**Kick-off: rail-bound forging manipulator**

Open-die forge shops with large presses need a hydraulic manipulator on rails that grips ingots straight from the furnace, then feeds and turns them under the press. We expect to build three a year.

**Load.** 800 kN and 2,000 kNm about the jaws. The forging's centre may lie 300 mm off the gripping axis. The open jaws must pass a 1,200 mm round.

**Motion**
- Turning: endless, at least 8 rpm.
- Gripping axis: down to 1,950 mm above the rails or lower, with at least 1,700 mm of level lift.
- Side shift: 200 mm each way. Slew and tilt: 6 degrees each way.
- Under the press stroke the forging must sink with the die and give 200 mm lengthwise each way.
- Travel: 13.5 m, reaching 0.4 m/s within 1 s and stopping within 4 mm.

**Site**
- A150 crane rails at 4,720 mm gauge stand in a pit 170 mm deep, with their heads level with the floor.
- The foundation takes 1,200 kN a wheel.
- Safety against tipping: at least 1.5.
- Columns stand 5.0 m either side of the track's centreline. The hall crane passes 7.5 m above the rails.
- Supply: 400 V, 555 kW. The emergency stop is shared with the press.
- Walkways to ISO 14122.
- Scale, grease and radiant heat, in three shifts.

**Cost.** Works cost below 4.5 million euros each.

**Means.** We have printing, moulding, sheet-metal, machining, steel-casting and welding shops, and the usual suppliers of stampings, extrusions, small forgings, hydraulics and drives. Our plate table takes 3,000 x 1,500 mm. We have no boring mill and no open-die press.

## Design

**What 80 tonnes out in front does**

2,000 kNm at 800 kN puts the forging's centre 2.5 m beyond the jaw pins. I carry the gripping shaft and its housing, the peel, at two points 3.4 m apart. The load then hangs 6.55 m ahead of the front one. The rear support must hold the tail down with 800 x 6.55 / 3.4 = 1,540 kN.

For sizing I take the machine as 300 t, with its centre 3.64 m behind the frames' upper front face. Oil tank, pumps and cabinet go to the rear, where their weight resists tipping.

**Lifting it level**

Four upright cylinders, two front and two rear, could lift the peel. Its level would then depend on control, with the front pair pushing up while the rear pair holds down. I choose two levers joined by parallel links, so that geometry keeps the peel level.

The front lever is 2,526 mm from pivot to hanger shaft and swings 46 degrees. That gives 1,960 mm of lift from an axis height of 1,745 mm. With the pivot 5,125 mm up, the raised lever tops out at about 6,760 mm, under the crane.

Peel, hangers and tongs weigh an estimated 103 t. The worst moment is (80 + 103) x 9.81 x 2.526 = 4,540 kNm, or about 5,000 with the levers. Two 450 mm cylinders at 25 MPa give 2 x 3,976 kN. At their shortest arm, 0.79 m at the top, that is 6,280 kNm. An accumulator behind a spring-closed valve lets the peel sink with the die.

At the lowest position each link carries about 3,120 kN. On 360 x 152 mm of plate that is 57 MPa.

**Sharing the load between wheels**

The wheels run between the two skins of each side frame, so every axle is held at both ends. The two front wheels of a side carry 1,607 kN: 380 x 9.81 / 2 x 7.41 / 8.595. On a rigid frame, a dip in the rail could put all of that on one wheel, which the foundation forbids. A rocker halves it to 803 kN each.

**Travel without slip**

Driven wheels would slip on scale and lose position, so two pinions run in racks outside the rails. A 250 cc motor at 25 MPa through 45:1 gives 44.8 kNm, or 187 kN at the 240 mm pitch radius. I rate the pair at 300 kN. Reaching 0.4 m/s in 1 s takes 380 t x 0.4 = 152 kN.

The teeth have 2 mm of backlash. The near wheels guide with 1 mm at each flange, so that side play cannot jam the mesh. The far wheels have 4 mm for gauge error.

**Hanging and steering the peel**

Two flat hangers carry the front through a yoke and king pin. Beside its eye a hanger has (800 - 572) x 152 mm of steel, which sees 48 MPa at 1,670 kN.

- **Side shift.** Pistons round the hanger shaft give 628 kN. At a friction of 0.08 the shaft drags with 267 kN.
- **Slew.** A through-rod cylinder gives 400 kN at the rear, against about 123 kN of friction.
- **Tilt.** Two 250 mm cylinders push with 2,450 kN against 1,540. At full slew the saddle stands 415 mm off the middle, and one of them carries 1,540 x (1,424 + 415) / 2,848 = 994 of its 1,227 kN. The load bows the cross arm until it slopes by 0.0059 at their feet. Fast feet would throw the barrels' tops 9 mm aside and bend the rods, and a thicker rod would be stressed more by the same bow. So each foot eye is crowned inside: it rocks sideways on its two cross pins but cannot turn round the arm. By my estimate friction and the crown leave 20 kNm, or 73 MPa, in the 140 mm rod at 770 kN, and about 94 MPa at 994. Fully out and hinged at both ends, it would buckle at 4,080 kN, against those 994.
- **Lengthwise yield.** Two cylinders with accumulators join the hangers to the rear lever. Their 150 mm each way becomes about 245 mm at the yoke.

**A shaft that bends back every half turn**

The payload alone puts 87 MPa in the shaft's 914 mm waist, just behind the front bearing, and each turn reverses it. Welding flanges to a tube would put a weld in that stress, so the 42CrMo4 shaft is one piece from flange to journal. A large forging is the obvious route. Without an open-die press, and with the cost aim, I cast it in our own foundry and turn it all over.

An off-centre forging needs 800 x 0.3 = 240 kNm. Two 15,000 cc motors at 25 MPa give 2 x 59.7 x 3 = 358 kNm through 16 and 48 teeth. I rate them at 315.

**Tongs that hold at full opening**

A tandem cylinder inside the shaft pulls 7,950 kN on a crosshead, whose links turn both arms. The 390 mm stroke swings each arm 26 degrees and opens the jaw faces to about 1,416 mm. The weakest grip is at full opening: 2,170 kN a jaw before friction, against an estimated need of 1,500 that is still to be tested.

Arms and jaws are hollow steel castings, as their curved walls would take many welded plates. The jaw and link joints run in case-hardened steel bushes because of the heat. The arm pivots have bronze.

**Making three a year**

Three machines do not repay large patterns, so frames, levers, hangers and tong head are welded from flame-cut S355. Frame panels stay within 3,000 x 1,500 mm and are butt welded. Bores are circle milled, and most of those in weldments are ground in line after stress relief. Castings are kept for housings, shaft, head neck, arms, jaws and gear rim.

Motors, wheels, bearings, valves, pumps, cabinet and all cylinders but the side-shift one are bought.

**Oil, power and leads**

Four 132 kW pump sets feed twelve valves on one manifold. An energy chain beside the near rail brings power, water and a fibre-optic cable for commands and the shared stop. Steel pipes run along the outer walls. Hoses to the peel hang in loops long enough for the lift.

**Assembly and service**

1. Lay the track, then stand the side frames on it and join them with cross beams.
2. Fit the lift cylinders, rear lever and links.
3. Build the peel aside, from the shaft's rear end, and bring it in between the frames.
4. Lower the front lever, slide the hanger shaft through, then fit the pivot, lift and link pins.
5. Add tongs, tank, pipework and walkways.

Most pins have a head bolted to their lug and can be drawn. The side-shift pistons come out sideways for new seals, once the hanger shaft and hangers are out of the way.

**Check against the brief**

The model that follows does not yet have the inner guard rails of the side decks that I call for below. They must be in it before it is released.

- **800 kN, 2,000 kNm:** the lift force suffices, 6,280 kNm against about 5,000. The tilt force isn't shown: 994 of 1,227 kN leaves out the weight of peel and tongs, whose moment about the front support has yet to be added. The grip and the shaft's fatigue life are to be tested. Its front bearing seat is the weak spot and belongs in the periodic crack test. First its fatigue must be worked out with the tongs' weight, the notch of the shrunk rings and the strength of cast steel; if it fails, the seat must be thicker or the shaft a bought forging.
- **Jaw opening:** met, 1,416 mm.
- **Turning:** 10 rpm and 315 kNm, met once lifted. At the lowest height the arms would reach the floor, so the control lifts first.
- **Axis height and lift:** met, 1,745 and 1,960 mm.
- **Side shift, slew, tilt:** 250 mm, 7.0 and 7.0 degrees, each met alone. Missed in combination: beyond 100 mm of side shift, slew is held to 3.4 degrees to keep the head off the frames. At 100 mm, the rear slide's 415 mm of stroke leaves only 5.3 degrees when the tail swings toward the side of the shift. High up with the nose down, the control also keeps the peel's rear within 200 mm of the middle, to clear the rear lever's arms. Before release I ask the buyer whether the work needs these moves together; if so, head, rear slide and rear lever must be laid out anew.
- **Yield lengthwise:** met, about 245 mm. Sinking with the die is to be tested.
- **Travel:** met, 15.0 m between switches at 0.5 m/s, with 300 kN against the 152 for starting. Stopping within 4 mm is to be tested; backlash takes 2.
- **Wheel load:** about 1,070 kN estimated with side loads and track twist, against the 1,200 allowed. To be confirmed by weighing.
- **Tipping:** 300 x 3.185 / (80 x 6.305) = 1.9, and 1.7 with the peel fully forward. Met on estimated masses.
- **Rails and pit:** met; rail and sole plate stand 169 mm high.
- **Columns and crane:** met, 4,450 mm at the feed box and 6,760 mm high.
- **Scale, grease and heat in three shifts:** not shown. The model has no heat shields yet. How hot the front seals and hoses get, and how long bushes and bearings last, is still to be worked out.
- **Supply:** to be tested. The motors give 543 kW at their shafts, so with their losses they would pass 555 kW if all ran full. I set the pumps' power control to 127 kW a motor: (4 x 127 + 15) / 0.95 = 551 kW, which leaves 4 for the 24 V supply. The shared stop is to be tested.
- **ISO 14122:** missed. The side decks have no rail on their inner side, where one can step onto the frame's top, whose few short rails have no toe boards. They need a guard rail there, clear of the swinging front lever. With 100 mm for a hand between it and the lever's pin heads, it would leave 597 mm to walk on, and 527 beside the stop button, where 600 is required. How far the decks must be widened, and where the greasing unit, its hose and the steps then go, has to be worked out.
  - Rails: the knee rail lies at 675 mm and the top rail at 1,205, which leaves gaps of 498 between them and 499 above the toe boards, where 500 is allowed. A knee rail at 650 would leave 523 above it. The short rails at the landings and beside the ladder are as high as the rest, 1,221 mm; kept level with the side decks' rails across the 130 mm step to the frame's top, they would miss the required 1,100 by 9.
  - Steps to the rear deck: three rises of 158 on 300 treads make tread plus two rises 617, where 660 is allowed; two rises of 238 on 260 would make 735. The side deck's top rail stands 904 above the upper tread, where 900 is required.
- **Cost:** not costed; parts and hours must be priced against the 4.5 million euros. Welded plate, bought hydraulics and the shaft cast in-house serve it.

A broken tilt rod would let the forging drop, so both rods belong in the periodic crack test too, and their fatigue life has to be calculated at 994 kN plus the share from the weight of peel and tongs. The travel pinions are held only by their fit and keys. That stays open: each needs a plate screwed under its shaft's end, which the model lacks. As only 8 mm is free above the sole plate, it must be sunk into the pinion.

design.py (build123d, millimetres) builds the pieces and their assembly, and ends with product, the parts list, where each made piece names the folder of its shop programs. Its other words: bodies: what moves as one, the first standing still; joins: how the copies of a body hold; joints: a tree, each at 0 in the pose drawn; stops: copies that meet at the end of a range; loops: pins that close a linkage; couples: gears, screws, belts and cables; cables: drawn only; order: each copy with the way it comes from, and how far; show: about six seconds of the product at work; stands: false if it is held, hung or bolted down; mounted: what a wall, door or bench holds; carries: the load of its use; yearly: how many are made in a year; spec: the ratings, loads, sizes and flows of such a product; drives: what moves each axis; tools: tool points with their payload. Part 1 of 6:

FILE: design.py
"""Rail-bound hydraulic forging manipulator, 800 kN and 2000 kNm."""

from contextlib import contextmanager
from functools import cache
from math import acos, atan2, ceil, cos, degrees, dist, hypot, pi, radians, sin, sqrt, tan

from build123d import *

# X runs across the track and Y toward the rear. Heights count from the rail head, Y from the frames' upper front face.
# Plate, bar and tube come in inch sizes.

# ---- Stock and fits
T3, T6, T10, T13, T16, T19, T25, T38, T51, T76, T102, T152 = 2.66, 6.35, 9.53, 12.7, 15.88, 19.05, 25.4, 38.1, 50.8, 76.2, 101.6, 152.4
RUN, SLIP, END_PLAY, WELD_GAP = 0.3, 0.1, 0.5, 0.3  # running play, sliding seat, play along a pin, room round a welded tube
SNUG, TIGHT = 0.16, 0.22  # interference of ground seats, and of bushes and shrunk hubs
LEAD, RELIEF, CENTRE_DEPTH = 1, 6, 8  # lead-in chamfer, grinding relief, centre hole
SHAFT_LEAD = (0.35, 6)  # depth and length of a shaft's lead-in
M12, M12_CLEAR, M12_DEPTH = 12, 13.5, 26
M16, M16_CLEAR, M16_DEPTH = 16, 17.5, 40
M20, M20_CLEAR, M20_DEPTH = 20, 22, 48
M36, M36_CLEAR, M36_DEPTH = 36, 39, 85
DOWEL_D, DOWEL_L = 50, 160  # spring pin, ISO 8752
LINER, LINER_HOLES, LINER_SINK = (250, 125, 20), ((-100, 0), (100, 0)), 13  # wear plate, VDI 3357
CAST_WALL, CAST_STOCK, DRAFT = 110, 5, 1.5  # the stock is left on each cast face that is machined
CLAMP_D, CLAMP_LAND, CLAMP_SINK, CLAMP_WEB = 9, 20, 30, 70  # holes for the screws that hold a piece while it is milled
# Lugs are set on a mandrel for welding. Each weldment is stress relieved; its bores are then ground in line, and the holes round them drilled.
# There is no boring mill: cut and cored bores, and the castings' faces, are circle milled on the gantry router

# ---- Pins and bushes
BIG, MID, SMALL = 330, 280, 200
HEAD_D = {BIG: 450, MID: 400, SMALL: 310}
HEAD_T, HEAD_SCREWS, HEAD_LAND = 38, 3, 55
BUSH_OD = {BIG: 369, MID: 318, SMALL: 230}
BUSH_L, PEDESTAL_BUSH_L, LONG_BUSH_L, BUSH_FLANGE_D, BUSH_FLANGE_T, THRUST_D = 100, 150, 165, 430, 20, 490
BUSH_SEAT = 2 * LONG_BUSH_L + 10
SMALL_BUSH_L, JAW_WASHER_D = 105, 340
CAP_CIRCLE = 200

# ---- Track
WALL_X = 2360  # half the gauge
RAIL_H, RAIL_HEAD, RAIL_FOOT, RAIL_EDGE = 150, 150, 220, 8  # DIN 536 A150
RAIL_SHORT = 150  # each end lies this far inside the sole plates
RAIL_TOP = RAIL_H + T19  # the track lies this deep in the hall's floor, which is level with the rail heads and the covers
RACK_MODULE, RACK_TEETH, RACK_BACK, PINION_TEETH, SHIFT = 40, 23, 170, 12, 0.4
TOOTH_RELIEF, RACK_RELIEF, RACK_ROOT_R = 1, 1, 12  # what the teeth are milled thinner; the backlash outlasts the guide wheels' side play
FLANGE_PLAY, TREAD_PLAY = 1, 4  # at each side: the near wheels guide, and the far ones leave room for the gauge's error
SECTION = RACK_TEETH * pi * RACK_MODULE
SECTIONS, SOLE_X0, SOLE_W, CLIPS = 11, 2010, 1410, 5  # pairs of clips on each section
COVERS, COVER_L, COVER_H, COVER_T = 5, 5700, 146.05, 9.525  # angles that close the pit, but for the grooves of the flanges and the slot of the pinion
RAIL_COVER_X, RAIL_COVER_W, RACK_COVER_W = (SOLE_X0, 2580), 228.6, 139.7
TRAVEL, OVERRUN = (-6400, 9000), 200  # from buffer to buffer; the limit switches stop it this much sooner
SWITCH_X, SWITCH_Y, FLAG_L = -2080, (7100, 8100), 1500  # the switch that meets a flag first slows the travel, the second stops it
FLAG_H, SWITCH_GAP = 76.2, 25  # the flags stand so high on the steel cover that the switches don't sense the cover
BUFFER_X, BUFFER_Z, BUFFER_D, BUFFER_L, BUFFER_STROKE, BUFFER_FEET, STOP_L = 2115, 600, 180, 900, 300, (270, 90), 1000

# ---- Side frames: butt-welded panels, as the cutting table is 3000 x 1500
GAP, FLOOR_Z, ROW_H, PANEL_L = 685.8, 150, 1220, 2800
FOOT_Y, SEAM_Y, KNEE_Z, FRONT_PLATE_Z = -700, 2290, 1600, 1300
TOP_Z, REAR_Y = FLOOR_Z + 3 * ROW_H, SEAM_Y + 3 * PANEL_L
INNER_X, OUTER_X = WALL_X - GAP / 2 - T38, WALL_X + GAP / 2 + T38
LUG, LUG_R, LUG_TUBE, LUG_BORE = (-200, 3265), 230, 279.4, 203.2
HATCH = (1600, 2700)  # opening of the top flange round the lift cylinder
DIAPHRAGM_Y = (2800, 4400, 6000, 7600, REAR_Y - T25 / 2)
KEEL = (2200, 8200)
GUIDE_Y, GUIDE_Z, GUIDE_WEB_Y = (3410, 4910), (330, 3360), (3700, 4050, 4750)  # the cross arm's guide on the inner skin
HOSE_HOLES, HOSE_HOLE_D = ((1130, 3340), (1330, 3340), (1500, 3340)), 90
BEAM_W, BEAM_H, BEAM_Y, BEAM_LOW_Z, TIE_Y, TIE_H = 609.6, 812.8, (7500, 10380), 300, 2300, 304.8
NOSE_HOLE, NOSE_RING, STRIP, UPRIGHT_AT, NIPPLE_AT = (-1215, 600), 110, (15, 1130, 3650), (-225, 1560), (680, 570)
NOSE_Y, NOSE_W, NOSE_LOW, NOSE_TOP, NOSE_RIDGE = -1900, 520, 940, 1390, -1300
STEP_Z, STEP_L = 480, 1050
DOUBLER_L, DOUBLER_H, CAP_D, CAP_T = 820, 980, 480, 50
DOOR, DOOR_AT = (1100, 2250), (1290, 1475)
SIGN, SIGN_AT, LABEL, LABEL_AT = (1050, 530), (665, 3005), (420, 310), (390, 1755)
RIB_L, RIB_Y, RIB_Z, BEAD_L, BEAD_Z = 580, 440, (420, 880), 650, 1260
GUARD_L, GUARD_H, GUARD_OUT, GUARD_Z = 1200, 1090, 360, 790

# ---- Wheels and travel drives
WHEEL_D, WHEEL_W, WHEEL_HUB, WHEEL_Y = 1250, 230, 300, (-220, 1130, 9050)
WHEEL_BEARING = (MID, 420, 106)  # 23056
FLANGE_LAND = 20
BOSS_D, BOSS_NOSE = 450, 330
BOSS_L = (GAP - WHEEL_HUB) / 2 - END_PLAY
ROCKER_PIVOT, ROCKER_SWING = (sum(WHEEL_Y[:2]) / 2, 1130), 0.5  # each side's two front wheels share their load in a rocker
ROCKER_R, ROCKER_EYE, ROCKER_TUBE_D, ROCKER_FLANGE_D, ROCKER_LEAD = 300, 230, 355.6, 400, 3
ROCKER_W = GAP - 2 * (T51 + END_PLAY + BUSH_FLANGE_T)
ROCKER_GAP = ROCKER_W - 2 * T102
ROCKER_NOSE_L = (ROCKER_GAP - WHEEL_HUB) / 2 - END_PLAY
DRIVE_X, DRIVE_Y, DRIVE_D, DRIVE_PILOT, DRIVE_CIRCLE, DRIVE_SHAFT, DRIVE_KEY = 2970, 6050, 440, 300, 375, 180, 45
DRIVE_SCREWS, STEADY_W = 16, 600
SHELF_Z, SHELF_Y, SHELF_W, BRAKE_VALVE_Y = 650, (5600, 7900), 600, 7000
GEARBOX, GEARBOX_R = (560, 720, 840), 200
PINION_Z = 8 + T76 / 2 - RAIL_H
PITCH_X = DRIVE_X + RACK_MODULE * (PINION_TEETH / 2 + SHIFT)
SKIRT_L, SKIRT_OUT, SKIRT_Z = 820, 560, 30  # round the gearbox's neck and over the pinion
TRACK_Y = DRIVE_Y - (5 * RACK_TEETH + 6) * pi * RACK_MODULE

# ---- Front lever; its points are (y, z)
PIVOT, TIP, LIFT_PIN, LINK_PIN, TUBE = (3120, 5125), (700, 4400), (2140, 5100), (3220, 4485), (1500, 4850)
TUBE_D, CHEEK_X = 762, GAP / 2 + T102 / 2
LINK_BALL = (MID, 350, 400, 155, 120)  # GE 280: bore, sphere, outside, inner and outer width
LINK_GAP = LINK_BALL[3] + 2 * END_PLAY
LINK_X, OUTER_FORK_X = WALL_X - GAP / 2 - T102 - T51 - LINK_GAP / 2, 1840  # the links pass under the pivots, inside the frames
LINK_EYE, LINK_HEAD, LINK_SLEEVE_D, LINK_W, FORK_R, MID_FORK_X, SPLICE = 260, 330, 470, 360, 400, 530, (1000, 300)
LEVER_PLAY = 1.3  # at each side of both levers: room for the scatter of the welded carriage
PEDESTAL_X, PEDESTAL_L, PEDESTAL_R = GAP / 2 - LEVER_PLAY - BUSH_FLANGE_T - T152 / 2, 1800, 400
ROOF_Y, ROOF_Z, BROW_H, BROW_LEAN, BROW_AT = (1780, 2600), 5490, 480, 20, (-346, 180)  # the brow is placed from the lift pin
LIFT_FOOT, LIFT_STROKE = (1990, 2900), 740

# ---- Side shift and hangers
SHIFT_STROKE, SHIFT_OD, SHIFT_BORE, SHIFT_ROD, SHIFT_L = 250, 622.3, 420, 380, 1160
GLAND_D, GLAND_T, GLAND_L, GLAND_CIRCLE, GLAND_SCREWS, WIPER_D, WIPER_T, PISTON_L = 492, 40, 150, 456, 16, 400, 12, 180
GROOVE_DEPTH, GROOVE_W, SEAL_W, SEAL_BEVEL, SEAL_SQUEEZE = 8, 15, 14.8, 4.4, 1.3
PISTON_SEAL_Z, GLAND_SEAL_Z, ROD_SEAL_Z, PISTON_NOSE, SHIFT_PORT = 60, -120, 12, 70, 400
PORT_BOSS, PORT_BORE = (70, 40), 25
HANGER_X, HANGER_W, HANGER_SEAM, HUB_D, HUB_L = 1170, 600, 1850, 571.5, 340
COLLAR_D, COLLAR_EARS, COLLAR_BOLT_AT, COLLAR_SLIT = 480, (170, 250), 205, 6
HUB_REACH = HUB_L / 2 + BUSH_FLANGE_T + END_PLAY  # from a hanger's middle to what stands beside its bushes
HANGER_SHAFT_L = 4270
YOKE_Z, YOKE_W, YOKE_H, YOKE_RIB_X = 600, 680, 600, 530
YOKE_L, YOKE_WEB_Y = 2 * (HANGER_X - HUB_REACH), YOKE_W / 2 - T76 / 2 - 40
KING_CIRCLE, KING_BOLTS, KING_DEPTH = 230, 6, 110  # the bolts of the plate under the king pin, and their holes
YIELD_PIN, YIELD_ROOT, YIELD_STROKE = (1280, 2100), 860, 150
CUSHION_D, CUSHION_L, CUSHION_NECK, CUSHION_X, CUSHION_Z = 220, 480, 40, 280, 575  # an accumulator on each chamber of the yield cylinders

# ---- Rear lever, tilt and slew
SPAN, DROP = 3400, 850
REAR_PIVOT, REAR_TIP, REAR_LINK_PIN = ((y + SPAN, z - DROP) for y, z in (PIVOT, TIP, LINK_PIN))
REAR_TUBE_L, REAR_TUBE_BORE, ARM_SLEEVE_D = 2 * (WALL_X - GAP / 2), HUB_D - 2 * T102, 320
REAR_SHAFT_L = 2 * (WALL_X + PEDESTAL_X + T152 / 2)
CLEVIS_PITCH, EYE_PLAY = T152 + T102, 1.5  # the tilt rod's eye has room for the scatter of the welded arms
TILT_X, TILT_STROKE, ARM_Z, EAR_X = HANGER_X + CLEVIS_PITCH, 415, 870, 1060
TILT_FOOT, EAR_HUB_D, EAR_HUB_L, EAR_PIN_X, ARM_PIN_DEPTH = (250, 200), 457.2, 310, 1220, 100
TILT_CROWN = 1000  # radius of the crown in the foot eye's bore, on which it rocks as the cross arm bows
SHOE, SHOE_CIRCLE, SHOE_BOLTS, GUIDE_PLAY = (560, 340), 260, 6, 1
CROSS_ARM_L = 2 * (INNER_X - T25 - GUIDE_PLAY - LINER[2] - T51)
SLEW_STROKE, SLEW_AHEAD, SLEW_D, SLEW_ROD, SADDLE_L, SADDLE_EAR_X = 415, 600, 250, 140, 900, 290
SLEW_THREAD, SLEW_FLANGE, SLEW_CIRCLE, SLEW_SCREWS = 120, (370, 40), 320, 8
SADDLE_THREAD, SADDLE_PITCH, SADDLE_NUT, KEEPER_D, KEEPER_CIRCLE, KEEPER_SCREWS = 440, 5, (520, 60), 760, 710, 12
EYE_BALL = (SMALL, 250, 290, T152 - 2 * END_PLAY, 100)  # GE 200: bore, sphere, outside, inner and outer width
SADDLE_BALL = (460, 580, 650, 2 * SADDLE_EAR_X - T152, T152)  # it tilts 15 degrees; slew and side shift together ask for 11.3
SADDLE_D, SADDLE_BORE, SADDLE_BUSH_SEAT = SADDLE_BALL[0] - 2 * SLIP, 361.95, BUSH_L + 10

# ---- Peel
AXIS_Z, FRONT_BEARING_Y, REAR_BEARING_Y = 1745, TIP[0], 4765
PEEL_BEARING, REAR_BEARING = (950, 1250, 300), (850, 1120, 272)  # 249/950 and 249/850
PEEL_FIT = 0.25  # interference of the front bearing's seat, ISO 286 r6, so that its ring doesn't creep under the turning load
BEARING_FLOAT = 6  # the rear bearing locates the shaft; the front one slides forward as the shaft warms
SHAFT_BORE, SHAFT_WAIST, SHAFT_NECK, SHAFT_SHOULDER, SHAFT_BLEND, PILOT_L = 647.7, 914.4, 990, 984, 150, 10
SHAFT_FILLET, SHAFT_TAPER, COLLAR_RECESS = 10, 90, (971, 11)  # at the seat's shoulder; from the seat down to the waist; the collar's room for the fillet
HOUSING_D, HOUSING_W, HOUSING_CIRCLE, HOUSING_SCREWS, HOUSING_FOOT, HOUSING_LIP = 1490, 365, 1370, 12, 440, 1180
COVER_D, SEAL_T, SEAL_H, SPACER_D = 1470, 25, 32, 990.6
FRONT_RING_D, RING_D, DISTANCE_D = 1020, 950, 930  # the collars that the lip seals run on, and the ring behind the rear one
SPACER_Y = (FRONT_BEARING_Y + HOUSING_W / 2, REAR_BEARING_Y - REAR_BEARING[2] / 2)
COVER_Y = FRONT_BEARING_Y - HOUSING_W / 2
SEAT_Y, SEAT_L = COVER_Y + BEARING_FLOAT - T38, 380  # the seat of the front bearing and its collars
CASE_Y = REAR_BEARING_Y + REAR_BEARING[2] / 2
GEAR_MODULE, RIM_TEETH, MOTOR_TEETH, MOTOR_ANGLE = 25, 48, 16, 33.75
GEAR_W, GEAR_RELIEF = 200, 0.4  # face width, and what each tooth is milled thinner for backlash
GEAR_Y = CASE_Y + T102  # the gears' front face
MOTOR_Y = CASE_Y + T76 + T102 + T152 + T51
MOTOR_R = GEAR_MODULE * (RIM_TEETH + MOTOR_TEETH) / 2
MOTORS = [(s * MOTOR_R * sin(radians(MOTOR_ANGLE)), -MOTOR_R * cos(radians(MOTOR_ANGLE))) for s in (1, -1)]  # under the axis, clear of the rear lever
MOTOR_FLANGE, MOTOR_CIRCLE, MOTOR_PILOT, MOTOR_SHAFT, MOTOR_KEY, MOTOR_SCREWS, MOTOR_L = 580, 530, 300, 160, 40, 12, 520
RIM_CIRCLE, RIM_SCREWS, RIM_RECESS_D, RIM_RECESS, GRIP_FLANGE_D, GRIP_FLANGE_T = 750, 12, 1000, 50, 830, 110
UNION_Y, UNION_D, UNION_L, STAY_SCREW = GEAR_Y + GEAR_W + GRIP_FLANGE_T, 260, 300, (185, 260)

# ---- Tongs; plan points are (x, y)
FLANGE_Y, FLANGE_D, FLANGE_T, FLANGE_CIRCLE, FLANGE_BOLTS, NECK_D, NECK_BORE = -200, 1760, 120, 1590, 32, 1800, 1400
FLANGE_MOUTH, MOUTH_DEPTH, FLANGE_CONE = 1070, 330, (160, 270)  # bore and outside flare toward the flange
FLANGE_SLEEVE = (62, 200)  # expansion sleeve under each bolt's head
HEAD_Y, HEAD_W, HEAD_H, HEAD_POST, CHEEK_R, CHEEK_BOSS_D = -1050, 2960, 1484, 215.9, 420, 480
ARM_PIVOT, JAW_PIN, TAIL_PIN, CROSS_PIN = (1250, -1950), (470, -3350), (400, -2000), (350, -1475)  # tail and crosshead
ARM_HUB_R, ARM_NARROW, ARM_WIDE, ARM_TIP_Y, ARM_SHOULDER = 490, 470, 750, -3700, (810, 1090)
ARM_STEP = (580, -3520)  # the crowned back ends here, beside the square tips of the fork
BACK_CENTRE, BACK_R, BACK_CROWN = (-2300, 480), 2835, 1400
LIFTING_ANGLE, LIFTING_D, LIFTING_DEPTH = -31.7, 300, 22
ARM_BOSS_D, ARM_BOSS_Z = 570, HEAD_H / 2 - T152 - END_PLAY - BUSH_FLANGE_T
JAW_H, JAW_TIP_Y, JAW_TIP_X, JAW_R, JAW_GAP, JAW_VEE, JAW_VEE_H = 870, -3830, 530, 310, 15, 230, 740
JAW_FLARE, JAW_WAIST, JAW_WAIST_R, JAW_PLAY = (75, 90), 70, 1500, 1.2  # width and depth of the vee's mouth; the hollow in the outer corner; play at each cast face
GRIP_STROKE, GRIP_OD, GRIP_BORE, ROD_THREAD, CROSS_BLOCK, LINK_R = 390, 640, 530, 250, (370, 296), 250
ROD_COLLAR, ROD_NUT, SLIDE_L = (380, 50), (380, 280), 725
JAW_GROOVES, JAW_GROOVE, JAW_FRONT = (-230, -50, 130), (100, 25), 200  # the thick front wall feeds both lips of the casting
JAW_RING_AT = (250, 350)  # the lifting rings on the jaws' sides: how far along the side, and how high

# ---- Walkways and rails
DECK_Z, DECK_W, DECK_L, TOE_H, BRACKET_H, BRACKET_PITCH, EDGE_BEAM = 3680, 900, 2500, 160, 400, 1460, 101.6
BRACKET_L = DECK_W - EDGE_BEAM
POST, POST_Y, POST_PITCH, RAIL_D, RAIL_WALL, RAIL_Z = 41.275, 150, 1215, 31.75, 3.175, (675, 1205)  # round tube; knee rail and top rail
NOTCH = 8  # how deep a rail lies in the tube that it is welded to
KNEE_IN, POST_TOP = (POST + RAIL_D) / 2 - NOTCH, RAIL_Z[1] - RAIL_D / 2 + NOTCH
POST_H, FRAME_POST_H = T6 + EDGE_BEAM + POST_TOP, POST_TOP
LONG_RAIL_L, FRONT_RAIL_L, FRAME_RAIL_L, END_RAIL_L = 3760, 900, 680, 300
REAR_DECK_X, REAR_DECK_Y, STOOL_IN = 3100, 8400, 150
LANDING_Y, STAIR_W, TREAD = 3 * DECK_L, 700, 300
LADDER_X, LADDER_W, LADDER_OUT, RUNG_PITCH, RUNGS, CAGE_D = -2470, 450, 200, 280, 15, 700  # ISO 14122-4
BUTTON_AT, BUTTON_Z = (5600, 1400), 900  # stop buttons on the wall and on the posts

# ---- Power pack and cabinet
TANK_Z, TANK_H, TANK_PANEL, TANK_PORT, TANK_PORT_D = 2060, 2070, 1355, (-300, -1000), 127.3
NECK_H, MANHOLE_D, MANHOLE_AT, RETURN_D, RETURN_DROP, RETURN_L = 80, 600, (-250, -400), 127, 1700, 2000
TANK_X, TANK_L, TANK_TOP = 2 * TANK_PANEL + T10, 2 * TANK_PANEL, TANK_Z + TANK_H + 2 * T10
PUMP_X, PUMP_Y, PUMP_FEET, PUMP_FLOOR = (-1480, -495, 495, 1480), 8700, (560, 700), (975, 2980)
MANIFOLD_W, MANIFOLD_L, MANIFOLD_END, VALVES, PUMP_STATIONS = 304, 300, 50, 12, (1, 4, 7, 10)
VALVE_PITCH = MANIFOLD_L + T3
MANIFOLD_LUG_H, LUG_SCREW_Z = 180, -10
GALLERY_D, GALLERY_Y, GALLERY_Z, WORK_Z = 40, (22, -57), -100, (70, -20)  # pressure and return; A and B
TIE_RODS = [(-120, -100), (-100, 25), (110, 25), (110, -45)]
PORT_D, PORT_BOLTS, PORT_FLANGE = 32, (66.7, 31.8), (95, 78, 27)  # ISO 6162-2 DN 32
O_RING = (43, 3.5)  # it lies in a window of the seal plate
IO_BOX, IO_Z = (700, 300, 600), 3400
VESSEL_D, VESSEL_H, VESSEL_X, VESSEL_Y, VESSEL_Z = 480, 1700, 3000, (8750, 9330), 1980
CABINET, CABINET_X, CABINET_Y, CABINET_Z = (600, 1500, 1980), 3580, 12750, 680
CHAIN_X, CHAIN_W, CHAIN_R, CHAIN_T, CHAIN_PITCH, CHAIN_BAND = 3735, 520, 250, 110, 250, 40
CHAIN_BEND_Y, CHAIN_LINKS = 10550, (13, 6, 19)  # links in the upper run, the bend and the lower run; each run outlasts half the travel that uses it up
TROUGHS, TROUGH_Y, TROUGH_L, TROUGH_W, FEED_BOX = 3, 6900, 2900, 630, (400, 900, 300)
ROLLER_D, ROLLER_W, ROLLER_LINKS, ROLLERS = 80, 35, 4, 7  # the chain's track rollers: a pair at every fourth pin from the driver
RUNWAY_L, RUNWAY_MITRE = 6700, 60  # two bars carry the upper run behind the fixed end
STANDS, STAND_Y, STAND_PITCH, STAND_L = 3, 16450, 2550, 400
VESSEL_PIPE, VESSEL_STRAP_Z = ((8130, 3670), (9200, 3670), (9200, 1790)), 2830
FLUSH_PUMP_AT, FLUSH_PUMP_L, FLUSH_PUMP_D, GAUGE_AT, TANK_PIPE_Z, TANK_PIPE_L = (11450, 2780), 1500, 400, (11460, 3520), 2230, 1500

# ---- Pipework on the outer wall; its points are (y, z)
PIPE_OUT, BLOCK, THICK_PIPE, THIN_PIPE, PIPE_BEND = 75, 130, 82.55, 63.5, 200
MAIN_END, LONG_MAINS, LONG_MAIN_L, SHORT_MAINS, SHORT_MAIN_L = 7990, (2950, 2810), 3400, (2660, 2500, 2340, 2150), 1980
MAIN_CLAMP_Y, LOW_CLAMP_Y, RISER_CLAMP_Z, DROP_CLAMP_Z = (6480, 7000), 4200, (1120, 1900), 2450
DROP_TOP, LONG_DROPS, LONG_DROP_L, SHORT_DROPS, SHORT_DROP_L = 3300, (2410, 2590), 1350, (1920, 2080, 2240), 1000
RISERS = ((3400, 830, 4780), (3560, 660, 4980), (3400, 490, 5220), (3300, 300, 5450))  # where each begins, and the y at which it rises to its main
COPPER, COPPER_H, COPPER_L = ((2790, 490), (2950, 660)), 2760, 480
VALVE_BLOCK, VALVE_BLOCK_AT, VALVE_PORTS = (150, 450, 280), ((1170, 2200), (4080, 2250)), (-150, -50, 50, 150)
TEST_POINTS = ((3900, 3400), (4180, 3400))
DISTRIBUTOR, GREASE_PIPE, GREASE_PIPE_Z, GREASE_REACH, GREASE_BEND = (240, 200, 220), 44.45, (50, 165), (980, 260), 110  # on the front housing

X, Y, Z = Vector(1, 0, 0), Vector(0, 1, 0), Vector(0, 0, 1)
ON_BASE = (Align.CENTER, Align.CENTER, Align.MIN)
SIDES = (1, -1)
CROSSWISE = Plane((0, 0, 0), x_dir=(1, 0, 0), z_dir=(0, -1, 0))  # sketch axes are X and Z


# ---------------------------------------------------------------- Sketches and features
def less(a, b):
    return a[0] - b[0], a[1] - b[1]


def both(value):
    return -value, value


def ring(d, count, centre=(0, 0), start=0):
    """Points evenly round a circle."""
    return [(centre[0] + d / 2 * cos(a), centre[1] + d / 2 * sin(a)) for a in (radians(start + 360 * k / count) for k in range(count))]


def grid(w, h):
    return [(u * w / 2, v * h / 2) for u in SIDES for v in SIDES]


def head_circle(d):
    return HEAD_D[d] - HEAD_LAND


def outline(*corners):
    """A face drawn taut, anticlockwise, round circles (u, v, radius); radius 0 is a corner, a negative one a hollow."""
    spans = []
    for a, b in zip(corners, corners[1:] + corners[:1]):
        spans.append((a, b, atan2(b[1] - a[1], b[0] - a[0]) - acos((a[2] - b[2]) / dist(a[:2], b[:2]))))
    on = lambda c, angle: (c[0] + c[2] * cos(angle), c[1] + c[2] * sin(angle), 0)
    edges = []
    for (a, b, angle), (_, _, onward) in zip(spans, spans[1:] + spans[:1]):
        edges.append(Edge.make_line(on(a, angle), on(b, angle)))
        if b[2]:
            turn = (onward - angle) % (2 * pi) - (2 * pi if b[2] < 0 else 0)
            edges.append(Edge.make_three_point_arc(on(b, angle), on(b, angle + turn / 2), on(b, onward)))
    return Face(Wire(edges))


def holes(d, *points):
    """Round holes in the open sketch."""
    with Locations(*points):
        Circle(d / 2, mode=Mode.SUBTRACT)


def pin_seat(d, centre, tapped=True, start=0):
    """The ground bore for a pin, and the threads for its head or the holes to clamp it by, in the open sketch."""
    holes(d + RUN, centre)
    if tapped:
        holes(M20, *ring(head_circle(d), HEAD_SCREWS, centre, start))
    else:
        clamp_holes(d, centre, start)


def blind(d, depth, plane, points):
    """Blind holes into the face that looks along the plane's normal."""
    with Locations(plane), Locations(*points):
        Cylinder(d / 2, depth, align=(Align.CENTER, Align.CENTER, Align.MAX), mode=Mode.SUBTRACT)


def drilled(d, depth, plane, points):
    """Blind holes that end in the drill's point of 118 degrees."""
    blind(d, depth, plane, points)
    with Locations(plane.offset(-depth)), Locations(*points):
        Cone(0, d / 2, d / 2 / tan(radians(59)), align=(Align.CENTER, Align.CENTER, Align.MAX), mode=Mode.SUBTRACT)


def clamp_ring(d, centre=(0, 0), start=90):
    """Where three screws hold a piece down round a bore of that size."""
    return ring(d + 2 * CLAMP_LAND, 3, centre, start)


def clamp_holes(d, centre=(0, 0), start=90):
    holes(CLAMP_D, *clamp_ring(d, centre, start))


def end_face(z, way):
    """The plane of a face across Z that looks up (1) or down (-1)."""
    return Plane((0, 0, z), x_dir=X, z_dir=Z * way)


def sunk_clamp_holes(points, width, sunk):
    """In a thick piece that lies about z = 0 they are opened from both faces, so that the screws' heads lie under the cutter."""
    blind(CLAMP_D, width, end_face(width / 2, 1), points)
    for way in SIDES:
        drilled(CLAMP_SINK, sunk, end_face(way * width / 2, way), [(x, way * y) for x, y in points])


def profile(*points):
    """Half a section (radius, z), to be revolved about Z."""
    return Face(Wire.make_polygon([(r, 0, z) for r, z in points]))


def sleeve_profile(bore, outside, z0, z1, c=LEAD):
    a, b = bore / 2, outside / 2
    return profile((a + c, z0), (b - c, z0), (b, z0 + c), (b, z1 - c), (b - c, z1), (a + c, z1), (a, z1 - c), (a, z0 + c))


def tip_circle(module, teeth, shift):
    return module * (teeth + 2 * (0.95 + shift))


def gear_face(module, teeth, shift, start=0, relief=TOOTH_RELIEF):
    """Involute teeth of 20 degrees, each flank as two arcs, with round roots; the first tooth points along the angle start."""
    pressure, pitch = radians(20), module * teeth / 2
    base, tip = pitch * cos(pressure), tip_circle(module, teeth, shift) / 2
    thick = module * (pi / 2 + 2 * shift * tan(pressure)) - relief
    involute = lambda r: tan(acos(base / r)) - acos(base / r)
    half = lambda r: thick / (2 * pitch) + involute(pitch) - involute(r)
    low, edges = max(base, pitch - module * (1 - shift)), []
    root = min(pitch - module * (1.35 - shift), low - 0.45 * module)
    at = lambda r, a: (r * cos(a), r * sin(a), 0)
    for k in range(teeth):
        a, step = radians(start) + 2 * pi * k / teeth, 2 * pi / teeth
        up, down = ([at(r, a + way * half(r)) for r in (low + (tip - low) * (n / 4) ** 1.5 for n in range(5))] for way in (-1, 1))
        edges += [Edge.make_three_point_arc(*up[:3]), Edge.make_three_point_arc(*up[2:]), Edge.make_line(up[-1], down[-1])]
        edges += [Edge.make_three_point_arc(*down[:1:-1]), Edge.make_three_point_arc(*down[2::-1])]
        edges.append(Edge.make_three_point_arc(down[0], at(root, a + step / 2), at(low, a + step - half(low))))
    return Face(Wire(edges))


def folded_face(points, t, radius):
    """The section of a folded strip: its middle line runs through the points, with bends of that inside radius."""
    ways = [(Vector(b) - Vector(a)).normalized() for a, b in zip(points, points[1:])]
    left = [Z.cross(way) for way in ways]
    sides = []
    for side in (-1, 1):
        ends = [(*tuple(Vector(points[k]) + left[k] * side * t / 2)[:2], 0) for k in (0, -1)]
        bends = []
        for point, a, b, way in zip(points[1:], left, left[1:], ways[1:]):
            turn = 1 if a.dot(way) > 0 else -1
            centre = Vector(point) + (a + b) * (turn * (radius + t / 2) / (1 + a.dot(b)))
            bends.append((centre.X, centre.Y, -side * turn * (radius + (t if side != turn else 0))))
        sides += [ends[0], *bends, ends[1]][::-side]
    return outline(*sides)


# ---------------------------------------------------------------- Families of pieces
def panel(w, h, t, plane=Plane.YZ, corner=0):
    with BuildPart() as part:
        with BuildSketch(plane):
            RectangleRounded(w, h, corner) if corner else Rectangle(w, h)
        extrude(amount=t / 2, both=True)
    return part.part


def flat_bar(w, h, length, wall=0):
    """Flat bar or box section along Z."""
    with BuildPart() as part:
        with BuildSketch():
            Rectangle(w, h)
            if wall:
                Rectangle(w - 2 * wall, h - 2 * wall, mode=Mode.SUBTRACT)
        extrude(amount=length / 2, both=True)
    return part.part


def angle_bar(w, h, wall, length):
    """Rolled angle along Z, with its heel on the axis."""
    with BuildPart() as part:
        with BuildSketch():
            Polygon((0, 0), (w, 0), (w, wall), (wall, wall), (wall, h), (0, h), align=None)
        extrude(amount=length / 2, both=True)
    return part.part


def plate_ring(d, bore, t):
    """A ring cut from plate, whose bore is machined."""
    with BuildPart() as part:
        with BuildSketch():
            Circle(d / 2)
            holes(bore, (0, 0))
            clamp_holes(bore)
        extrude(amount=t / 2, both=True)
    return part.part


def tube(d, bore, length):
    with BuildPart() as part:
        with BuildSketch():
            Circle(d / 2)
            if bore:
                holes(bore, (0, 0))
        extrude(amount=length / 2, both=True)
    return part.part


def bent_tube(points, d, wall, radius):
    with BuildPart() as part:
        with BuildLine() as path:
            FilletPolyline(*points, radius=radius)
        with BuildSketch(Plane(points[0], z_dir=Vector(points[1]) - Vector(points[0]))):
            Circle(d / 2)
            holes(d - 2 * wall, (0, 0))
        sweep(path=path.line)
    return part.part


def centre_hole(z):
    return (0, z + CENTRE_DEPTH), (CENTRE_DEPTH * tan(radians(30)), z)


def plain_pin(d, length):
    """Its head stands on z = 0."""
    r, head = d / 2, HEAD_D[d] / 2
    return profile(*centre_hole(-length), (r - 3, -length), (r, 3 - length), (r, -RELIEF), (r - 1, -RELIEF), (r - 1, 0), (head, 0), (head, HEAD_T - 3), (head - 3, HEAD_T), (0, HEAD_T))


def headed_pin(d, length):
    """The head is screwed to the lug, so the pin neither turns nor creeps out."""
    with BuildPart() as part:
        revolve(plain_pin(d, length))
        with Locations(Plane.XY.offset(HEAD_T)), PolarLocations(head_circle(d) / 2, HEAD_SCREWS):
            Hole(M20_CLEAR / 2, HEAD_T)
    return part.part


def flanks(radius, z=0):
    """The planes that touch a round piece on both sides, along its X."""
    return [Plane((way * radius, 0, z), x_dir=Y, z_dir=X * way) for way in SIDES]


def shaft(length, ends=None):
    """Ground bar with lead-ins, and threads in both end faces: ends is (size, depth, points)."""
    r, z, (deep, long) = BIG / 2, length / 2, SHAFT_LEAD
    with BuildPart() as part:
        revolve(profile((0, -z), (r - deep, -z), (r, long - z), (r, z - long), (r - deep, z), (0, z)))
        if ends:
            for way in SIDES:
                blind(ends[0], ends[1], Plane((0, 0, way * length / 2), x_dir=(1, 0, 0), z_dir=(0, 0, way)), ends[2])
    return part.part


def sleeve(bore, outside, length, stock=0):
    with BuildPart() as part:
        revolve(sleeve_profile(bore - 2 * stock, outside + 2 * stock, -length / 2, length / 2, LEAD + stock))
    return part.part


def keyways(shaft_d, key, t):
    """Two, DIN 6885"""
    Box(shaft_d + key / 2, key, t, mode=Mode.SUBTRACT)


def roller_ring(sizes, outer):
    """A ring of a spherical roller bearing; the rollers are drawn with the inner one"""
    (bore, outside, w), depth = sizes, (sizes[1] - sizes[0]) / 2
    a, b, c = bore / 2, outside / 2, w / 2
    low, high, crown = a + 0.28 * depth, b - 0.3 * depth, 0.1 * depth
    with BuildPart() as part:
        if outer:
            revolve(profile((high, -c), (b, -c), (b, c), (high, c), (high, 0.8 * c), (high + crown, 0.2 * c), (high + crown, -0.2 * c), (high, -0.8 * c)))
        else:
            high -= 0.1
            revolve(profile((a, -c), (low, -c), (low, -0.8 * c), (high, -0.8 * c), (high + crown, -0.2 * c), (high + crown, 0.2 * c), (high, 0.8 * c), (low, 0.8 * c), (low, c), (a, c)))
    return part.part


def plain_ball(sizes):
    """The inner ring of a spherical plain bearing."""
    bore, sphere, _, w, _ = sizes
    neck = bore / 2 + 12
    reach = sqrt((sphere / 2) ** 2 - neck**2)
    reach, neck = (reach, neck) if reach < w / 2 else (w / 2 - 1, sqrt((sphere / 2) ** 2 - (w / 2 - 1) ** 2))
    with BuildPart() as part:
        with BuildSketch(Plane.XZ):
            with BuildLine():
                ThreePointArc((neck, -reach), (sphere / 2, 0), (neck, reach))
                Polyline((neck, reach), (neck, w / 2), (bore / 2, w / 2), (bore / 2, -w / 2), (neck, -w / 2), (neck, -reach))
            make_face()
        revolve()
    return part.part


def plain_race(sizes):
    with BuildPart() as part:
        Cylinder(sizes[2] / 2, sizes[4])
        Sphere(sizes[1] / 2 + RUN / 2, mode=Mode.SUBTRACT)
    return part.part


def eye(z, radius, width, bore, stem, reach):
    """A cylinder's eye about X at height z, with a stem that reaches along Z."""
    with BuildSketch(Plane.YZ) as section:
        corners = [(0, z, radius), (-stem / 2 * (1 if reach > 0 else -1), z + reach, 0), (stem / 2 * (1 if reach > 0 else -1), z + reach, 0)]
        add(outline(corners[0], corners[2], corners[1]))
        holes(bore, (0, z))
    extrude(section.sketch, amount=width / 2, both=True)


def barrel(bore, outside, rod, floor, room, foot):
    """A mill-type cylinder (ISO 6022) along Z from its foot eye: base, tube, gland, two port blocks and a stroke transducer."""
    r, top, rim = outside / 2, floor + room, outside / 2 + 0.07 * outside
    base, end = floor - 0.3 * bore, top + 0.6 * bore
    with BuildPart() as part:
        revolve(profile((0, base), (rim, base), (rim, floor + 40), (r, floor + 70), (r, top - 70), (rim, top - 40), (rim, end - 50), (rod / 2 + 45, end - 50), (rod / 2 + 45, end),
                        (rod / 2 + RUN / 2, end), (rod / 2 + RUN / 2, top), (bore / 2, top), (bore / 2, floor), (0, floor)))
        eye(0, *foot, 0.7 * outside, base + 5)
        for z in (floor - 10, top + 10):
            with Locations((0, -rim, z)):
                Box(100, 60, 100)
        with Locations((0, r + 20, floor + room / 2)):
            Box(50, 50, room - 200)
    return part.part


def piston_rod(bore, rod, piston_at, piston, length, head):
    with BuildPart() as part:
        r, neck = (bore - RUN) / 2, length - head[0] - 130
        revolve(profile((0, piston_at), (r, piston_at), (r, piston_at + piston), (rod / 2, piston_at + piston), (rod / 2, neck), (0, neck)))
        eye(length, *head, 0.95 * rod, neck - length - 5)
    return part.part


def keyed_output(d, key, z0, z1, seat, inner_d, inner):
    """A motor's shaft with its two keys over the seat, and the rotor that the case shuts in."""
    with BuildPart() as part:
        revolve(profile((0, z0), (d / 2, z0), (d / 2, z0 + seat), (d / 2 + 15, z0 + seat), (d / 2 + 15, inner[0]), (inner_d / 2, inner[0]), (inner_d / 2, inner[1]), (0, inner[1])))
        with Locations((0, 0, z0 + seat / 2)):
            Box(d + key / 2 - 2 * RUN, key - 0.05, seat - 10)
    return part.part


def cap_screw(length, d=M20):
    """ISO 4762"""
    key = {M12: 10, M16: 14, M20: 17}[d]
    with BuildPart() as part:
        revolve(profile((0, -length), (d / 2, -length), (d / 2, 0), (0.75 * d, 0), (0.75 * d, d), (0, d)))
        with BuildSketch(Plane.XY.offset(d)):
            RegularPolygon(key / 2, 6, major_radius=False)
        extrude(amount=-d / 2, mode=Mode.SUBTRACT)
    return part.part


def hex_bolt(d, length):
    """ISO 4017 M20, or ISO 8676 M36 x 3"""
    flats, head = {M20: (30, 12.5), M36: (55, 22.5)}[d]
    with BuildPart() as part:
        with BuildSketch():
            RegularPolygon(flats / 2, 6, major_radius=False)
        extrude(amount=head)
        with Locations((0, 0, -length)):
            Cylinder(d / 2, length, align=ON_BASE)
    return part.part


def lock_nut(d, outside, height):
    """A slotted round nut."""
    with BuildPart() as part:
        revolve(sleeve_profile(d, outside, 0, height, 4))
        with PolarLocations(outside / 2, 6):
            Box(24, 24, height, align=ON_BASE, mode=Mode.SUBTRACT)
    return part.part


def lip_seal(d):
    """As moulded: the lip is 4 smaller than what it runs on."""
    a, b, z = d / 2, d / 2 + SEAL_H, SEAL_T / 2
    with BuildPart() as part:
        revolve(profile((a + 8, -z), (b, -z), (b, z), (b - 8, z), (b - 8, 6 - z), (a + 14, 6 - z), (a + 10, z - 3), (a + 2, z - 3), (a - 2, z - 7)))
    return part.part


def pipe_clamp(d):
    """DIN 3015 block clamp on its weld plate, drawn as one piece; the pipe runs along X"""
    with BuildPart() as part:
        Box(60, d + 50, PIPE_OUT + d / 2 + 25, align=ON_BASE)
        with BuildSketch(Plane.YZ):
            add(outline((0, PIPE_OUT, d / 2), (-d / 2, -1, 0), (d / 2, -1, 0)))
        extrude(amount=30, both=True, mode=Mode.SUBTRACT)
    return part.part


# ---------------------------------------------------------------- Screws, bushes and pins
SCREW_LENGTHS = {M12: (25, 45), M16: (70,), M20: (45, 50, 55, 70, 80, 130, 180)}
BOLT_LENGTHS = {M20: (70, 90), M36: (160, 180, 320, 360, 440)}


def bush_fit(d):
    """Bore and outside as turned; pressed in, the bore closes to the running play."""
    return d + RUN + TIGHT, BUSH_OD[d] + TIGHT


def collared_bush(length, flange=BUSH_FLANGE_D, d=BIG):
    a, b, f = (size / 2 for size in (*bush_fit(d), flange))
    with BuildPart() as part:
        revolve(profile((a + LEAD, -length), (b - LEAD, -length), (b, 3 - length), (b, 0), (f, 0), (f, BUSH_FLANGE_T), (a + LEAD, BUSH_FLANGE_T), (a, BUSH_FLANGE_T - LEAD), (a, LEAD - length)))
    return part.part


def make_flanged_bush():
    return collared_bush(BUSH_L)


def make_long_bush():
    return collared_bush(LONG_BUSH_L)


def make_pedestal_bush():
    return collared_bush(PEDESTAL_BUSH_L)


def make_thrust_bush():
    """Its wide flange carries the front of the peel."""
    return collared_bush(BUSH_L, THRUST_D)


def make_rocker_bush():
    return collared_bush(BUSH_L, ROCKER_FLANGE_D, MID)


def make_tube_bush():
    return sleeve(*bush_fit(BIG), LONG_BUSH_L)


def make_tong_bush(stock=0):
    """The bushes in the hot tongs are case-hardened steel."""
    return sleeve(*bush_fit(MID), BUSH_L, stock)


def make_small_bush(stock=0):
    return sleeve(*bush_fit(SMALL), SMALL_BUSH_L, stock)


def make_liner():
    """Bronze with graphite plugs; it is shimmed to its play."""
    with BuildPart() as part:
        Box(*LINER, align=ON_BASE)
        with Locations(Plane.XY.offset(LINER[2])), Locations(*LINER_HOLES):
            CounterBoreHole(M12_CLEAR / 2, 10, LINER_SINK)
    return part.part


def make_spring_pin():
    """As driven in, with its slit nearly shut."""
    with BuildPart() as part:
        revolve(sleeve_profile(DOWEL_D - 19, DOWEL_D, -DOWEL_L, 0, 2), revolution_arc=355)
    return part.part


def make_end_plate():
    with BuildPart() as part:
        revolve(profile((0, 0), (BUSH_FLANGE_D / 2, 0), (BUSH_FLANGE_D / 2, HEAD_T - 3), (BUSH_FLANGE_D / 2 - 3, HEAD_T), (0, HEAD_T)))
        with Locations(Plane.XY.offset(HEAD_T)), PolarLocations(CAP_CIRCLE / 2, HEAD_SCREWS):
            Hole(M20_CLEAR / 2, HEAD_T)
    return part.part


CAP_THREADS = (M20, M20_DEPTH, ring(CAP_CIRCLE, HEAD_SCREWS))


def make_axle():
    return headed_pin(MID, GAP)


def make_rocker_axle():
    return headed_pin(MID, ROCKER_W)


def make_rocker_pin():
    """Its tip stays clear of the outer skin."""
    return headed_pin(MID, GAP - ROCKER_LEAD)


def make_lift_pin():
    return headed_pin(MID, GAP + 2 * T102)


def make_pivot_pin():
    return headed_pin(BIG, GAP + 2 * T102)


def make_link_pin():
    return headed_pin(MID, 2 * T102 + LINK_GAP)


def make_tip_pin():
    return headed_pin(SMALL, 2 * CLEVIS_PITCH + T102)


def make_yield_pin():
    return headed_pin(SMALL, T152 + 2 * T51)


YOKE_PIN_L, YOKE_LOCK_DEPTH = HANGER_X + HUB_REACH - YOKE_RIB_X + T102 / 2, 60
YOKE_LOCKS = flanks(BIG / 2, T102 / 2 - YOKE_PIN_L)


def make_yoke_pin():
    """It lies in the yoke's end and rib, locked by two bolts; its head keeps the hanger on."""
    with BuildPart() as part:
        revolve(plain_pin(BIG, YOKE_PIN_L))
        for plane in YOKE_LOCKS:
            drilled(M36, YOKE_LOCK_DEPTH, plane, [(0, 0)])
    return part.part


def make_jaw_pin():
    return headed_pin(SMALL, ARM_WIDE - JAW_H / 2 + CAST_WALL)


def make_tail_pin():
    return headed_pin(MID, 2 * ARM_NARROW - 10)


def make_crosshead_pin():
    return headed_pin(MID, CROSS_BLOCK[1] + 2 * (2 * T102 + END_PLAY))


# ---------------------------------------------------------------- Track
def make_sole_plate():
    return panel(SOLE_W, SECTION, T19, Plane.XY)


def make_rail_cover():
    return angle_bar(RAIL_COVER_W, COVER_H, COVER_T, COVER_L)

def make_rack_cover():
    return angle_bar(RACK_COVER_W, COVER_H, COVER_T, COVER_L)


RACK_ROOT = 1.25 * RACK_MODULE


def rack_teeth():
    """The corners of the teeth, from the rear end to the front."""
    pitch, lean = pi * RACK_MODULE, tan(radians(20))
    flank = lambda depth: pitch / 4 - RACK_RELIEF / 2 + depth * lean
    tooth = [(RACK_ROOT, 1), (-RACK_MODULE, 1), (-RACK_MODULE, -1), (RACK_ROOT, -1)]
    return [(x, (k + 0.5) * pitch + way * flank(x)) for k in reversed(range(RACK_TEETH)) for x, way in tooth]


def make_rack():
    """Its pitch line lies on x = 0, and a gap at each end. A gauge rack keeps the pitch across each joint while the back is stitch welded."""
    with BuildPart() as part:
        with BuildSketch() as plan:
            Polygon((RACK_BACK, 0), (RACK_BACK, SECTION), (RACK_ROOT, SECTION), *rack_teeth(), (RACK_ROOT, 0), align=None)
            fillet(plan.vertices().group_by(Axis.X)[1].sort_by(Axis.Y)[1:-1], RACK_ROOT_R)
        extrude(amount=T76 / 2, both=True)
    return part.part


def make_rail():
    half = [(RAIL_FOOT / 2, -RAIL_H), (RAIL_FOOT / 2, 16 - RAIL_H), (80, 16 - RAIL_H), (40, 45 - RAIL_H), (40, -65), (RAIL_HEAD / 2, -50), (RAIL_HEAD / 2, -RAIL_EDGE), (RAIL_HEAD / 2 - RAIL_EDGE, 0)]
    with BuildPart() as part:
        with BuildSketch(CROSSWISE):
            Polygon(*half, *[(-x, z) for x, z in half[::-1]], align=None)
        extrude(amount=2 * RAIL_SHORT - SECTIONS * SECTION)
    return part.part


def make_rail_clip():
    with BuildPart() as part:
        with BuildSketch(CROSSWISE):
            Polygon((0, 0), (80, 0), (80, 25), (45, 48), (-25, 36), (-25, 16), (0, 16), align=None)
        extrude(amount=65, both=True)
    return part.part


STOP_FACE = Plane((0, 0, BUFFER_Z), x_dir=Z, z_dir=-Y)


def make_end_stop():
    with BuildPart() as part:
        with BuildSketch(Plane.YZ):
            Polygon((0, -RAIL_H), (STOP_L, -RAIL_H), (STOP_L, 100 - RAIL_H), (120, BUFFER_Z + 180), (0, BUFFER_Z + 180), align=None)
        extrude(amount=T152 / 2, both=True)
        blind(M20, M20_DEPTH, STOP_FACE, grid(*BUFFER_FEET))
    return part.part


def make_buffer():
    """A hydraulic crane buffer on its rear flange."""
    r, head = BUFFER_D / 2, BUFFER_L - 40
    with BuildPart() as part:
        Box(BUFFER_FEET[0] + 70, BUFFER_FEET[1] + 60, 30, align=ON_BASE)
        revolve(profile((0, 30), (r, 30), (r, head - BUFFER_STROKE), (r - 20, head - BUFFER_STROKE), (r - 20, head), (r, head), (r, BUFFER_L - 8), (r - 8, BUFFER_L), (0, BUFFER_L)))
        blind(M20_CLEAR, 30, Plane.XY.offset(30), grid(*BUFFER_FEET))
    return part.part


def make_switch_flag():
    return flat_bar(T76, FLAG_H, FLAG_L, T6)


def make_limit_switch():
    with BuildPart() as part:
        Box(80, 120, T10, align=ON_BASE)
        Cylinder(40, FLOOR_Z + RAIL_H - COVER_H - FLAG_H - SWITCH_GAP, align=ON_BASE)
    return part.part


# ---------------------------------------------------------------- Side frames
AXLE_Z, AXLE_HOLE = WHEEL_D / 2, HEAD_D[MID] + 4
ROCKER_AXLES = [(y, AXLE_Z) for y in WHEEL_Y[:2]]
WAIST_Z, HEAD_Z = FLOOR_Z + ROW_H, FLOOR_Z + 2 * ROW_H


def foot_panel(*openings):
    with BuildPart() as part:
        with BuildSketch(Plane.YZ):
            Polygon((FOOT_Y, FLOOR_Z), (SEAM_Y, FLOOR_Z), (SEAM_Y, WAIST_Z), (FOOT_Y, WAIST_Z), align=None)
            holes(AXLE_HOLE, *openings)
        extrude(amount=T38 / 2, both=True)
    return part.part


def make_foot_panel():
    """Its opening lies behind the axle cap."""
    return foot_panel(ROCKER_AXLES[0])


def make_inner_foot_panel():
    """The rocker's pin goes in through it, and the heads of both axles are reached through it"""
    return foot_panel(ROCKER_PIVOT, *ROCKER_AXLES)


def make_waist_panel():
    with BuildPart() as part:
        with BuildSketch(Plane.YZ):
            Polygon((FOOT_Y, WAIST_Z), (SEAM_Y, WAIST_Z), (SEAM_Y, HEAD_Z), (0, HEAD_Z), (FOOT_Y, KNEE_Z), align=None)
        extrude(amount=T38 / 2, both=True)
    return part.part


def make_head_panel():
    """It carries the lug of the lifting eye."""
    with BuildPart() as part:
        with BuildSketch(Plane.YZ):
            add(outline((0, HEAD_Z, 0), (SEAM_Y, HEAD_Z, 0), (SEAM_Y, TOP_Z, 0), (0, TOP_Z, 0), (*LUG, LUG_R), (-250, HEAD_Z + 110, -250)))
            holes(LUG_BORE, LUG)
            holes(AXLE_HOLE, LIFT_FOOT)
            holes(HOSE_HOLE_D, *HOSE_HOLES)
        extrude(amount=T38 / 2, both=True)
    return part.part


def make_wall_panel():
    return panel(PANEL_L, ROW_H, T38)


def make_tail_panel():
    with BuildPart() as part:
        with BuildSketch(Plane.YZ):
            Rectangle(PANEL_L, ROW_H)
            holes(AXLE_HOLE, (WHEEL_Y[2] - REAR_Y + PANEL_L / 2, AXLE_Z - FLOOR_Z - ROW_H / 2))
        extrude(amount=T38 / 2, both=True)
    return part.part


def make_axle_boss():
    """Its nose bears on the bearing's inner ring only."""
    a, r, nose = (MID + RUN) / 2, BOSS_D / 2, BOSS_NOSE / 2 - 8
    with BuildPart() as part:
        revolve(profile((a, 0), (r, 0), (r, 40 - BOSS_L), (nose, 10 - BOSS_L), (nose, -BOSS_L), (a, -BOSS_L)))
        blind(M20, M20_DEPTH, Plane.XY, ring(head_circle(MID), HEAD_SCREWS))
    return part.part


FRONT_FOLD = [(FOOT_Y + T16 / 2, FRONT_PLATE_Z), (FOOT_Y + T16 / 2, KNEE_Z - 3), (T16 / 2, HEAD_Z - 3), (T16 / 2, TOP_Z)], T16, 32, GAP


def folded(points, t, radius, width, plane):
    with BuildPart() as part:
        with BuildSketch(plane):
            add(folded_face(points, t, radius))
        extrude(amount=width / 2, both=True)
    return part.part


def make_front_plate():
    return folded(*FRONT_FOLD, Plane.YZ)


def make_buffer_plate():
    return panel(GAP + T38 - NOSE_W, FRONT_PLATE_Z - FLOOR_Z, T51, CROSSWISE)


def make_diaphragm():
    return flat_bar(GAP, T25, 3 * ROW_H - T51 - T25)


def make_guide_web():
    return flat_bar(GAP, T13, 3 * ROW_H - T51 - T25)


def make_guide_plate():
    """Its face is left bare and greased."""
    return panel(GUIDE_Y[1] - GUIDE_Y[0], (GUIDE_Z[1] - GUIDE_Z[0]) / 2, T25)


def make_buffer_rib():
    """It leads the buffer's blow into the inner skin"""
    with BuildPart() as part:
        with BuildSketch():
            Polygon((0, 0), (200, 0), (200, 30), (30, 190), (0, 190), align=None)
        extrude(amount=T25 / 2, both=True)
    return part.part


def make_keel_plate():
    return flat_bar(GAP, T25, KEEL[1] - KEEL[0])


def make_top_flange():
    return flat_bar(GAP, T51, (REAR_Y - HATCH[1]) / 2)


def make_front_flange():
    return flat_bar(GAP, T51, HATCH[0] - T16)


def make_lifting_tube():
    return tube(LUG_TUBE, LUG_BORE, GAP)


def make_cross_beam():
    return flat_bar(BEAM_W, BEAM_H, 2 * INNER_X, T25)


def make_front_tie():
    return flat_bar(BEAM_H, TIE_H, 2 * INNER_X, T38)


NOSE_FOLD = [(NOSE_Y + T13 / 2, FLOOR_Z), (NOSE_Y + T13 / 2, NOSE_LOW - 3), (NOSE_RIDGE + 2, NOSE_TOP - T13 / 2), (FOOT_Y, NOSE_TOP - T13 / 2)], T13, 25, NOSE_W - 2 * T13


def make_nose_side():
    with BuildPart() as part:
        with BuildSketch(Plane.YZ):
            Polygon((NOSE_Y, FLOOR_Z), (FOOT_Y, FLOOR_Z), (FOOT_Y, NOSE_TOP), (NOSE_RIDGE, NOSE_TOP), (NOSE_Y, NOSE_LOW), align=None)
            holes(80, NOSE_HOLE)
        extrude(amount=T13 / 2, both=True)
    return part.part


def make_nose_roof():
    return folded(*NOSE_FOLD, Plane.YZ)


def make_rail_sweeper():
    """A slotted blade that runs just over the rail head."""
    with BuildPart() as part:
        with BuildSketch(CROSSWISE):
            Polygon((-80, 15), (80, 15), (80, 130), (125, 175), (125, 450), (-125, 450), (-125, 175), (-80, 130), align=None)
            with Locations((0, 365)):
                RectangleRounded(170, 100, 15, mode=Mode.SUBTRACT)
        extrude(amount=T25 / 2, both=True)
    return part.part


def make_lifting_ring():
    with BuildPart() as part:
        Box(40, 110, 25, align=ON_BASE)
        with BuildSketch(Plane.YZ):
            add(outline((0, 65, 50), (-45, 20, 0), (45, 20, 0)))
            holes(60, (0, 65))
        extrude(amount=10, both=True)
    return part.part


def make_joint_strip():
    return panel(120, STRIP[2] - STRIP[1], T10)


def make_grease_point():
    with BuildPart() as part:
        revolve(profile((0, 0), (55, 0), (55, 20), (25, 25), (25, 55), (8, 60), (8, 75), (0, 75)))
    return part.part


def make_step_bar():
    return flat_bar(T25, T51, STEP_L)


def make_wall_rib():
    return flat_bar(T25, T38, RIB_L)


def make_wall_bead():
    return flat_bar(T13, T13, BEAD_L)


def make_axle_doubler():
    with BuildPart() as part:
        with BuildSketch(Plane.YZ):
            with Locations((FOOT_Y + DOUBLER_L / 2, FLOOR_Z + DOUBLER_H / 2)):
                Rectangle(DOUBLER_L, DOUBLER_H)
            holes(MID, (WHEEL_Y[0], AXLE_Z))
            holes(M20, *ring(CAP_D - 90, 4, (WHEEL_Y[0], AXLE_Z), 45))
        extrude(amount=T25 / 2, both=True)
    return part.part


def make_axle_cap():
    with BuildPart() as part:
        revolve(profile((0, 0), (CAP_D / 2, 0), (CAP_D / 2, 18), (CAP_D / 2 - 3, 21), (150, 21), (130, CAP_T), (0, CAP_T)))
        with Locations(Plane.XY.offset(21)), PolarLocations(CAP_D / 2 - 45, 4, 45):
            Hole(M20_CLEAR / 2)
    return part.part


def make_wall_doubler():
    return panel(*DOOR, T6)


def make_sign_plate():
    return panel(*SIGN, T6, corner=15)


def make_rating_plate():
    return panel(*LABEL, T6, corner=40)


GUARD_FOLD = [(0, -GUARD_L / 2), (GUARD_OUT, -GUARD_L / 2), (GUARD_OUT, GUARD_L / 2), (0, GUARD_L / 2)], T6, 12, GUARD_H


def make_wheel_guard():
    return folded(*GUARD_FOLD, Plane.XY)


def make_guard_lid():
    return panel(GUARD_OUT + T6 / 2, GUARD_L + T6, T6, Plane.XY)


# ---------------------------------------------------------------- Running gear
def crane_wheel(play, land=0):
    """Double-flanged, DIN 15074; over the land, the flanges stand square to the tread."""
    r, w, tread, hub, seat = WHEEL_D / 2, WHEEL_W / 2, RAIL_HEAD / 2 + play, WHEEL_HUB / 2, (WHEEL_BEARING[1] - SNUG) / 2
    half = [(seat - 12, hub - WHEEL_BEARING[2]), (seat, hub - WHEEL_BEARING[2]), (seat, hub), (300, hub), (320, 45), (r - 110, 45), (r - 90, w), (r + 30, w), (r + 30, tread + 8), (r + land, tread)]
    if land:
        half.append((r, tread))
    with BuildPart() as part:
        revolve(profile(*half, *[(a, -z) for a, z in half[::-1]]))
    return part.part


def make_wheel():
    return crane_wheel(TREAD_PLAY)


def make_guide_wheel():
    """Its close flanges keep both pinions at their depth in the racks."""
    return crane_wheel(FLANGE_PLAY, FLANGE_LAND)


def make_wheel_bearing_inner():
    return roller_ring(WHEEL_BEARING, False)


def make_wheel_bearing_outer():
    return roller_ring(WHEEL_BEARING, True)


def make_rocker_cheek():
    """Its pivot lies at the origin, over the nip of the two wheels, so that the rocker hangs level when the frame is lifted"""
    axles = [less(axle, ROCKER_PIVOT) for axle in ROCKER_AXLES]
    with BuildPart() as part:
        with BuildSketch(Plane.YZ):
            add(outline((0, 0, ROCKER_R), *[(*axle, ROCKER_EYE) for axle in axles]))
            holes(BUSH_OD[MID], (0, 0))
            for axle in axles:
                pin_seat(MID, axle)
        extrude(amount=T102 / 2, both=True)
    return part.part


def make_rocker_tube():
    return tube(ROCKER_TUBE_D, ROCKER_TUBE_D - 2 * T25, ROCKER_GAP)


def make_rocker_nose(stock=0):
    """It bears on the bearing's inner ring only, and is faced to the measured gap."""
    a, nose, top, c = (MID + RUN) / 2 - stock, BOSS_NOSE / 2 - 8, ROCKER_NOSE_L, LEAD + stock
    with BuildPart() as part:
        revolve(profile((a, 0), (nose, 0), (nose, top - LEAD), (nose - LEAD, top), (a + c, top), (a, top - c)))
    return part.part
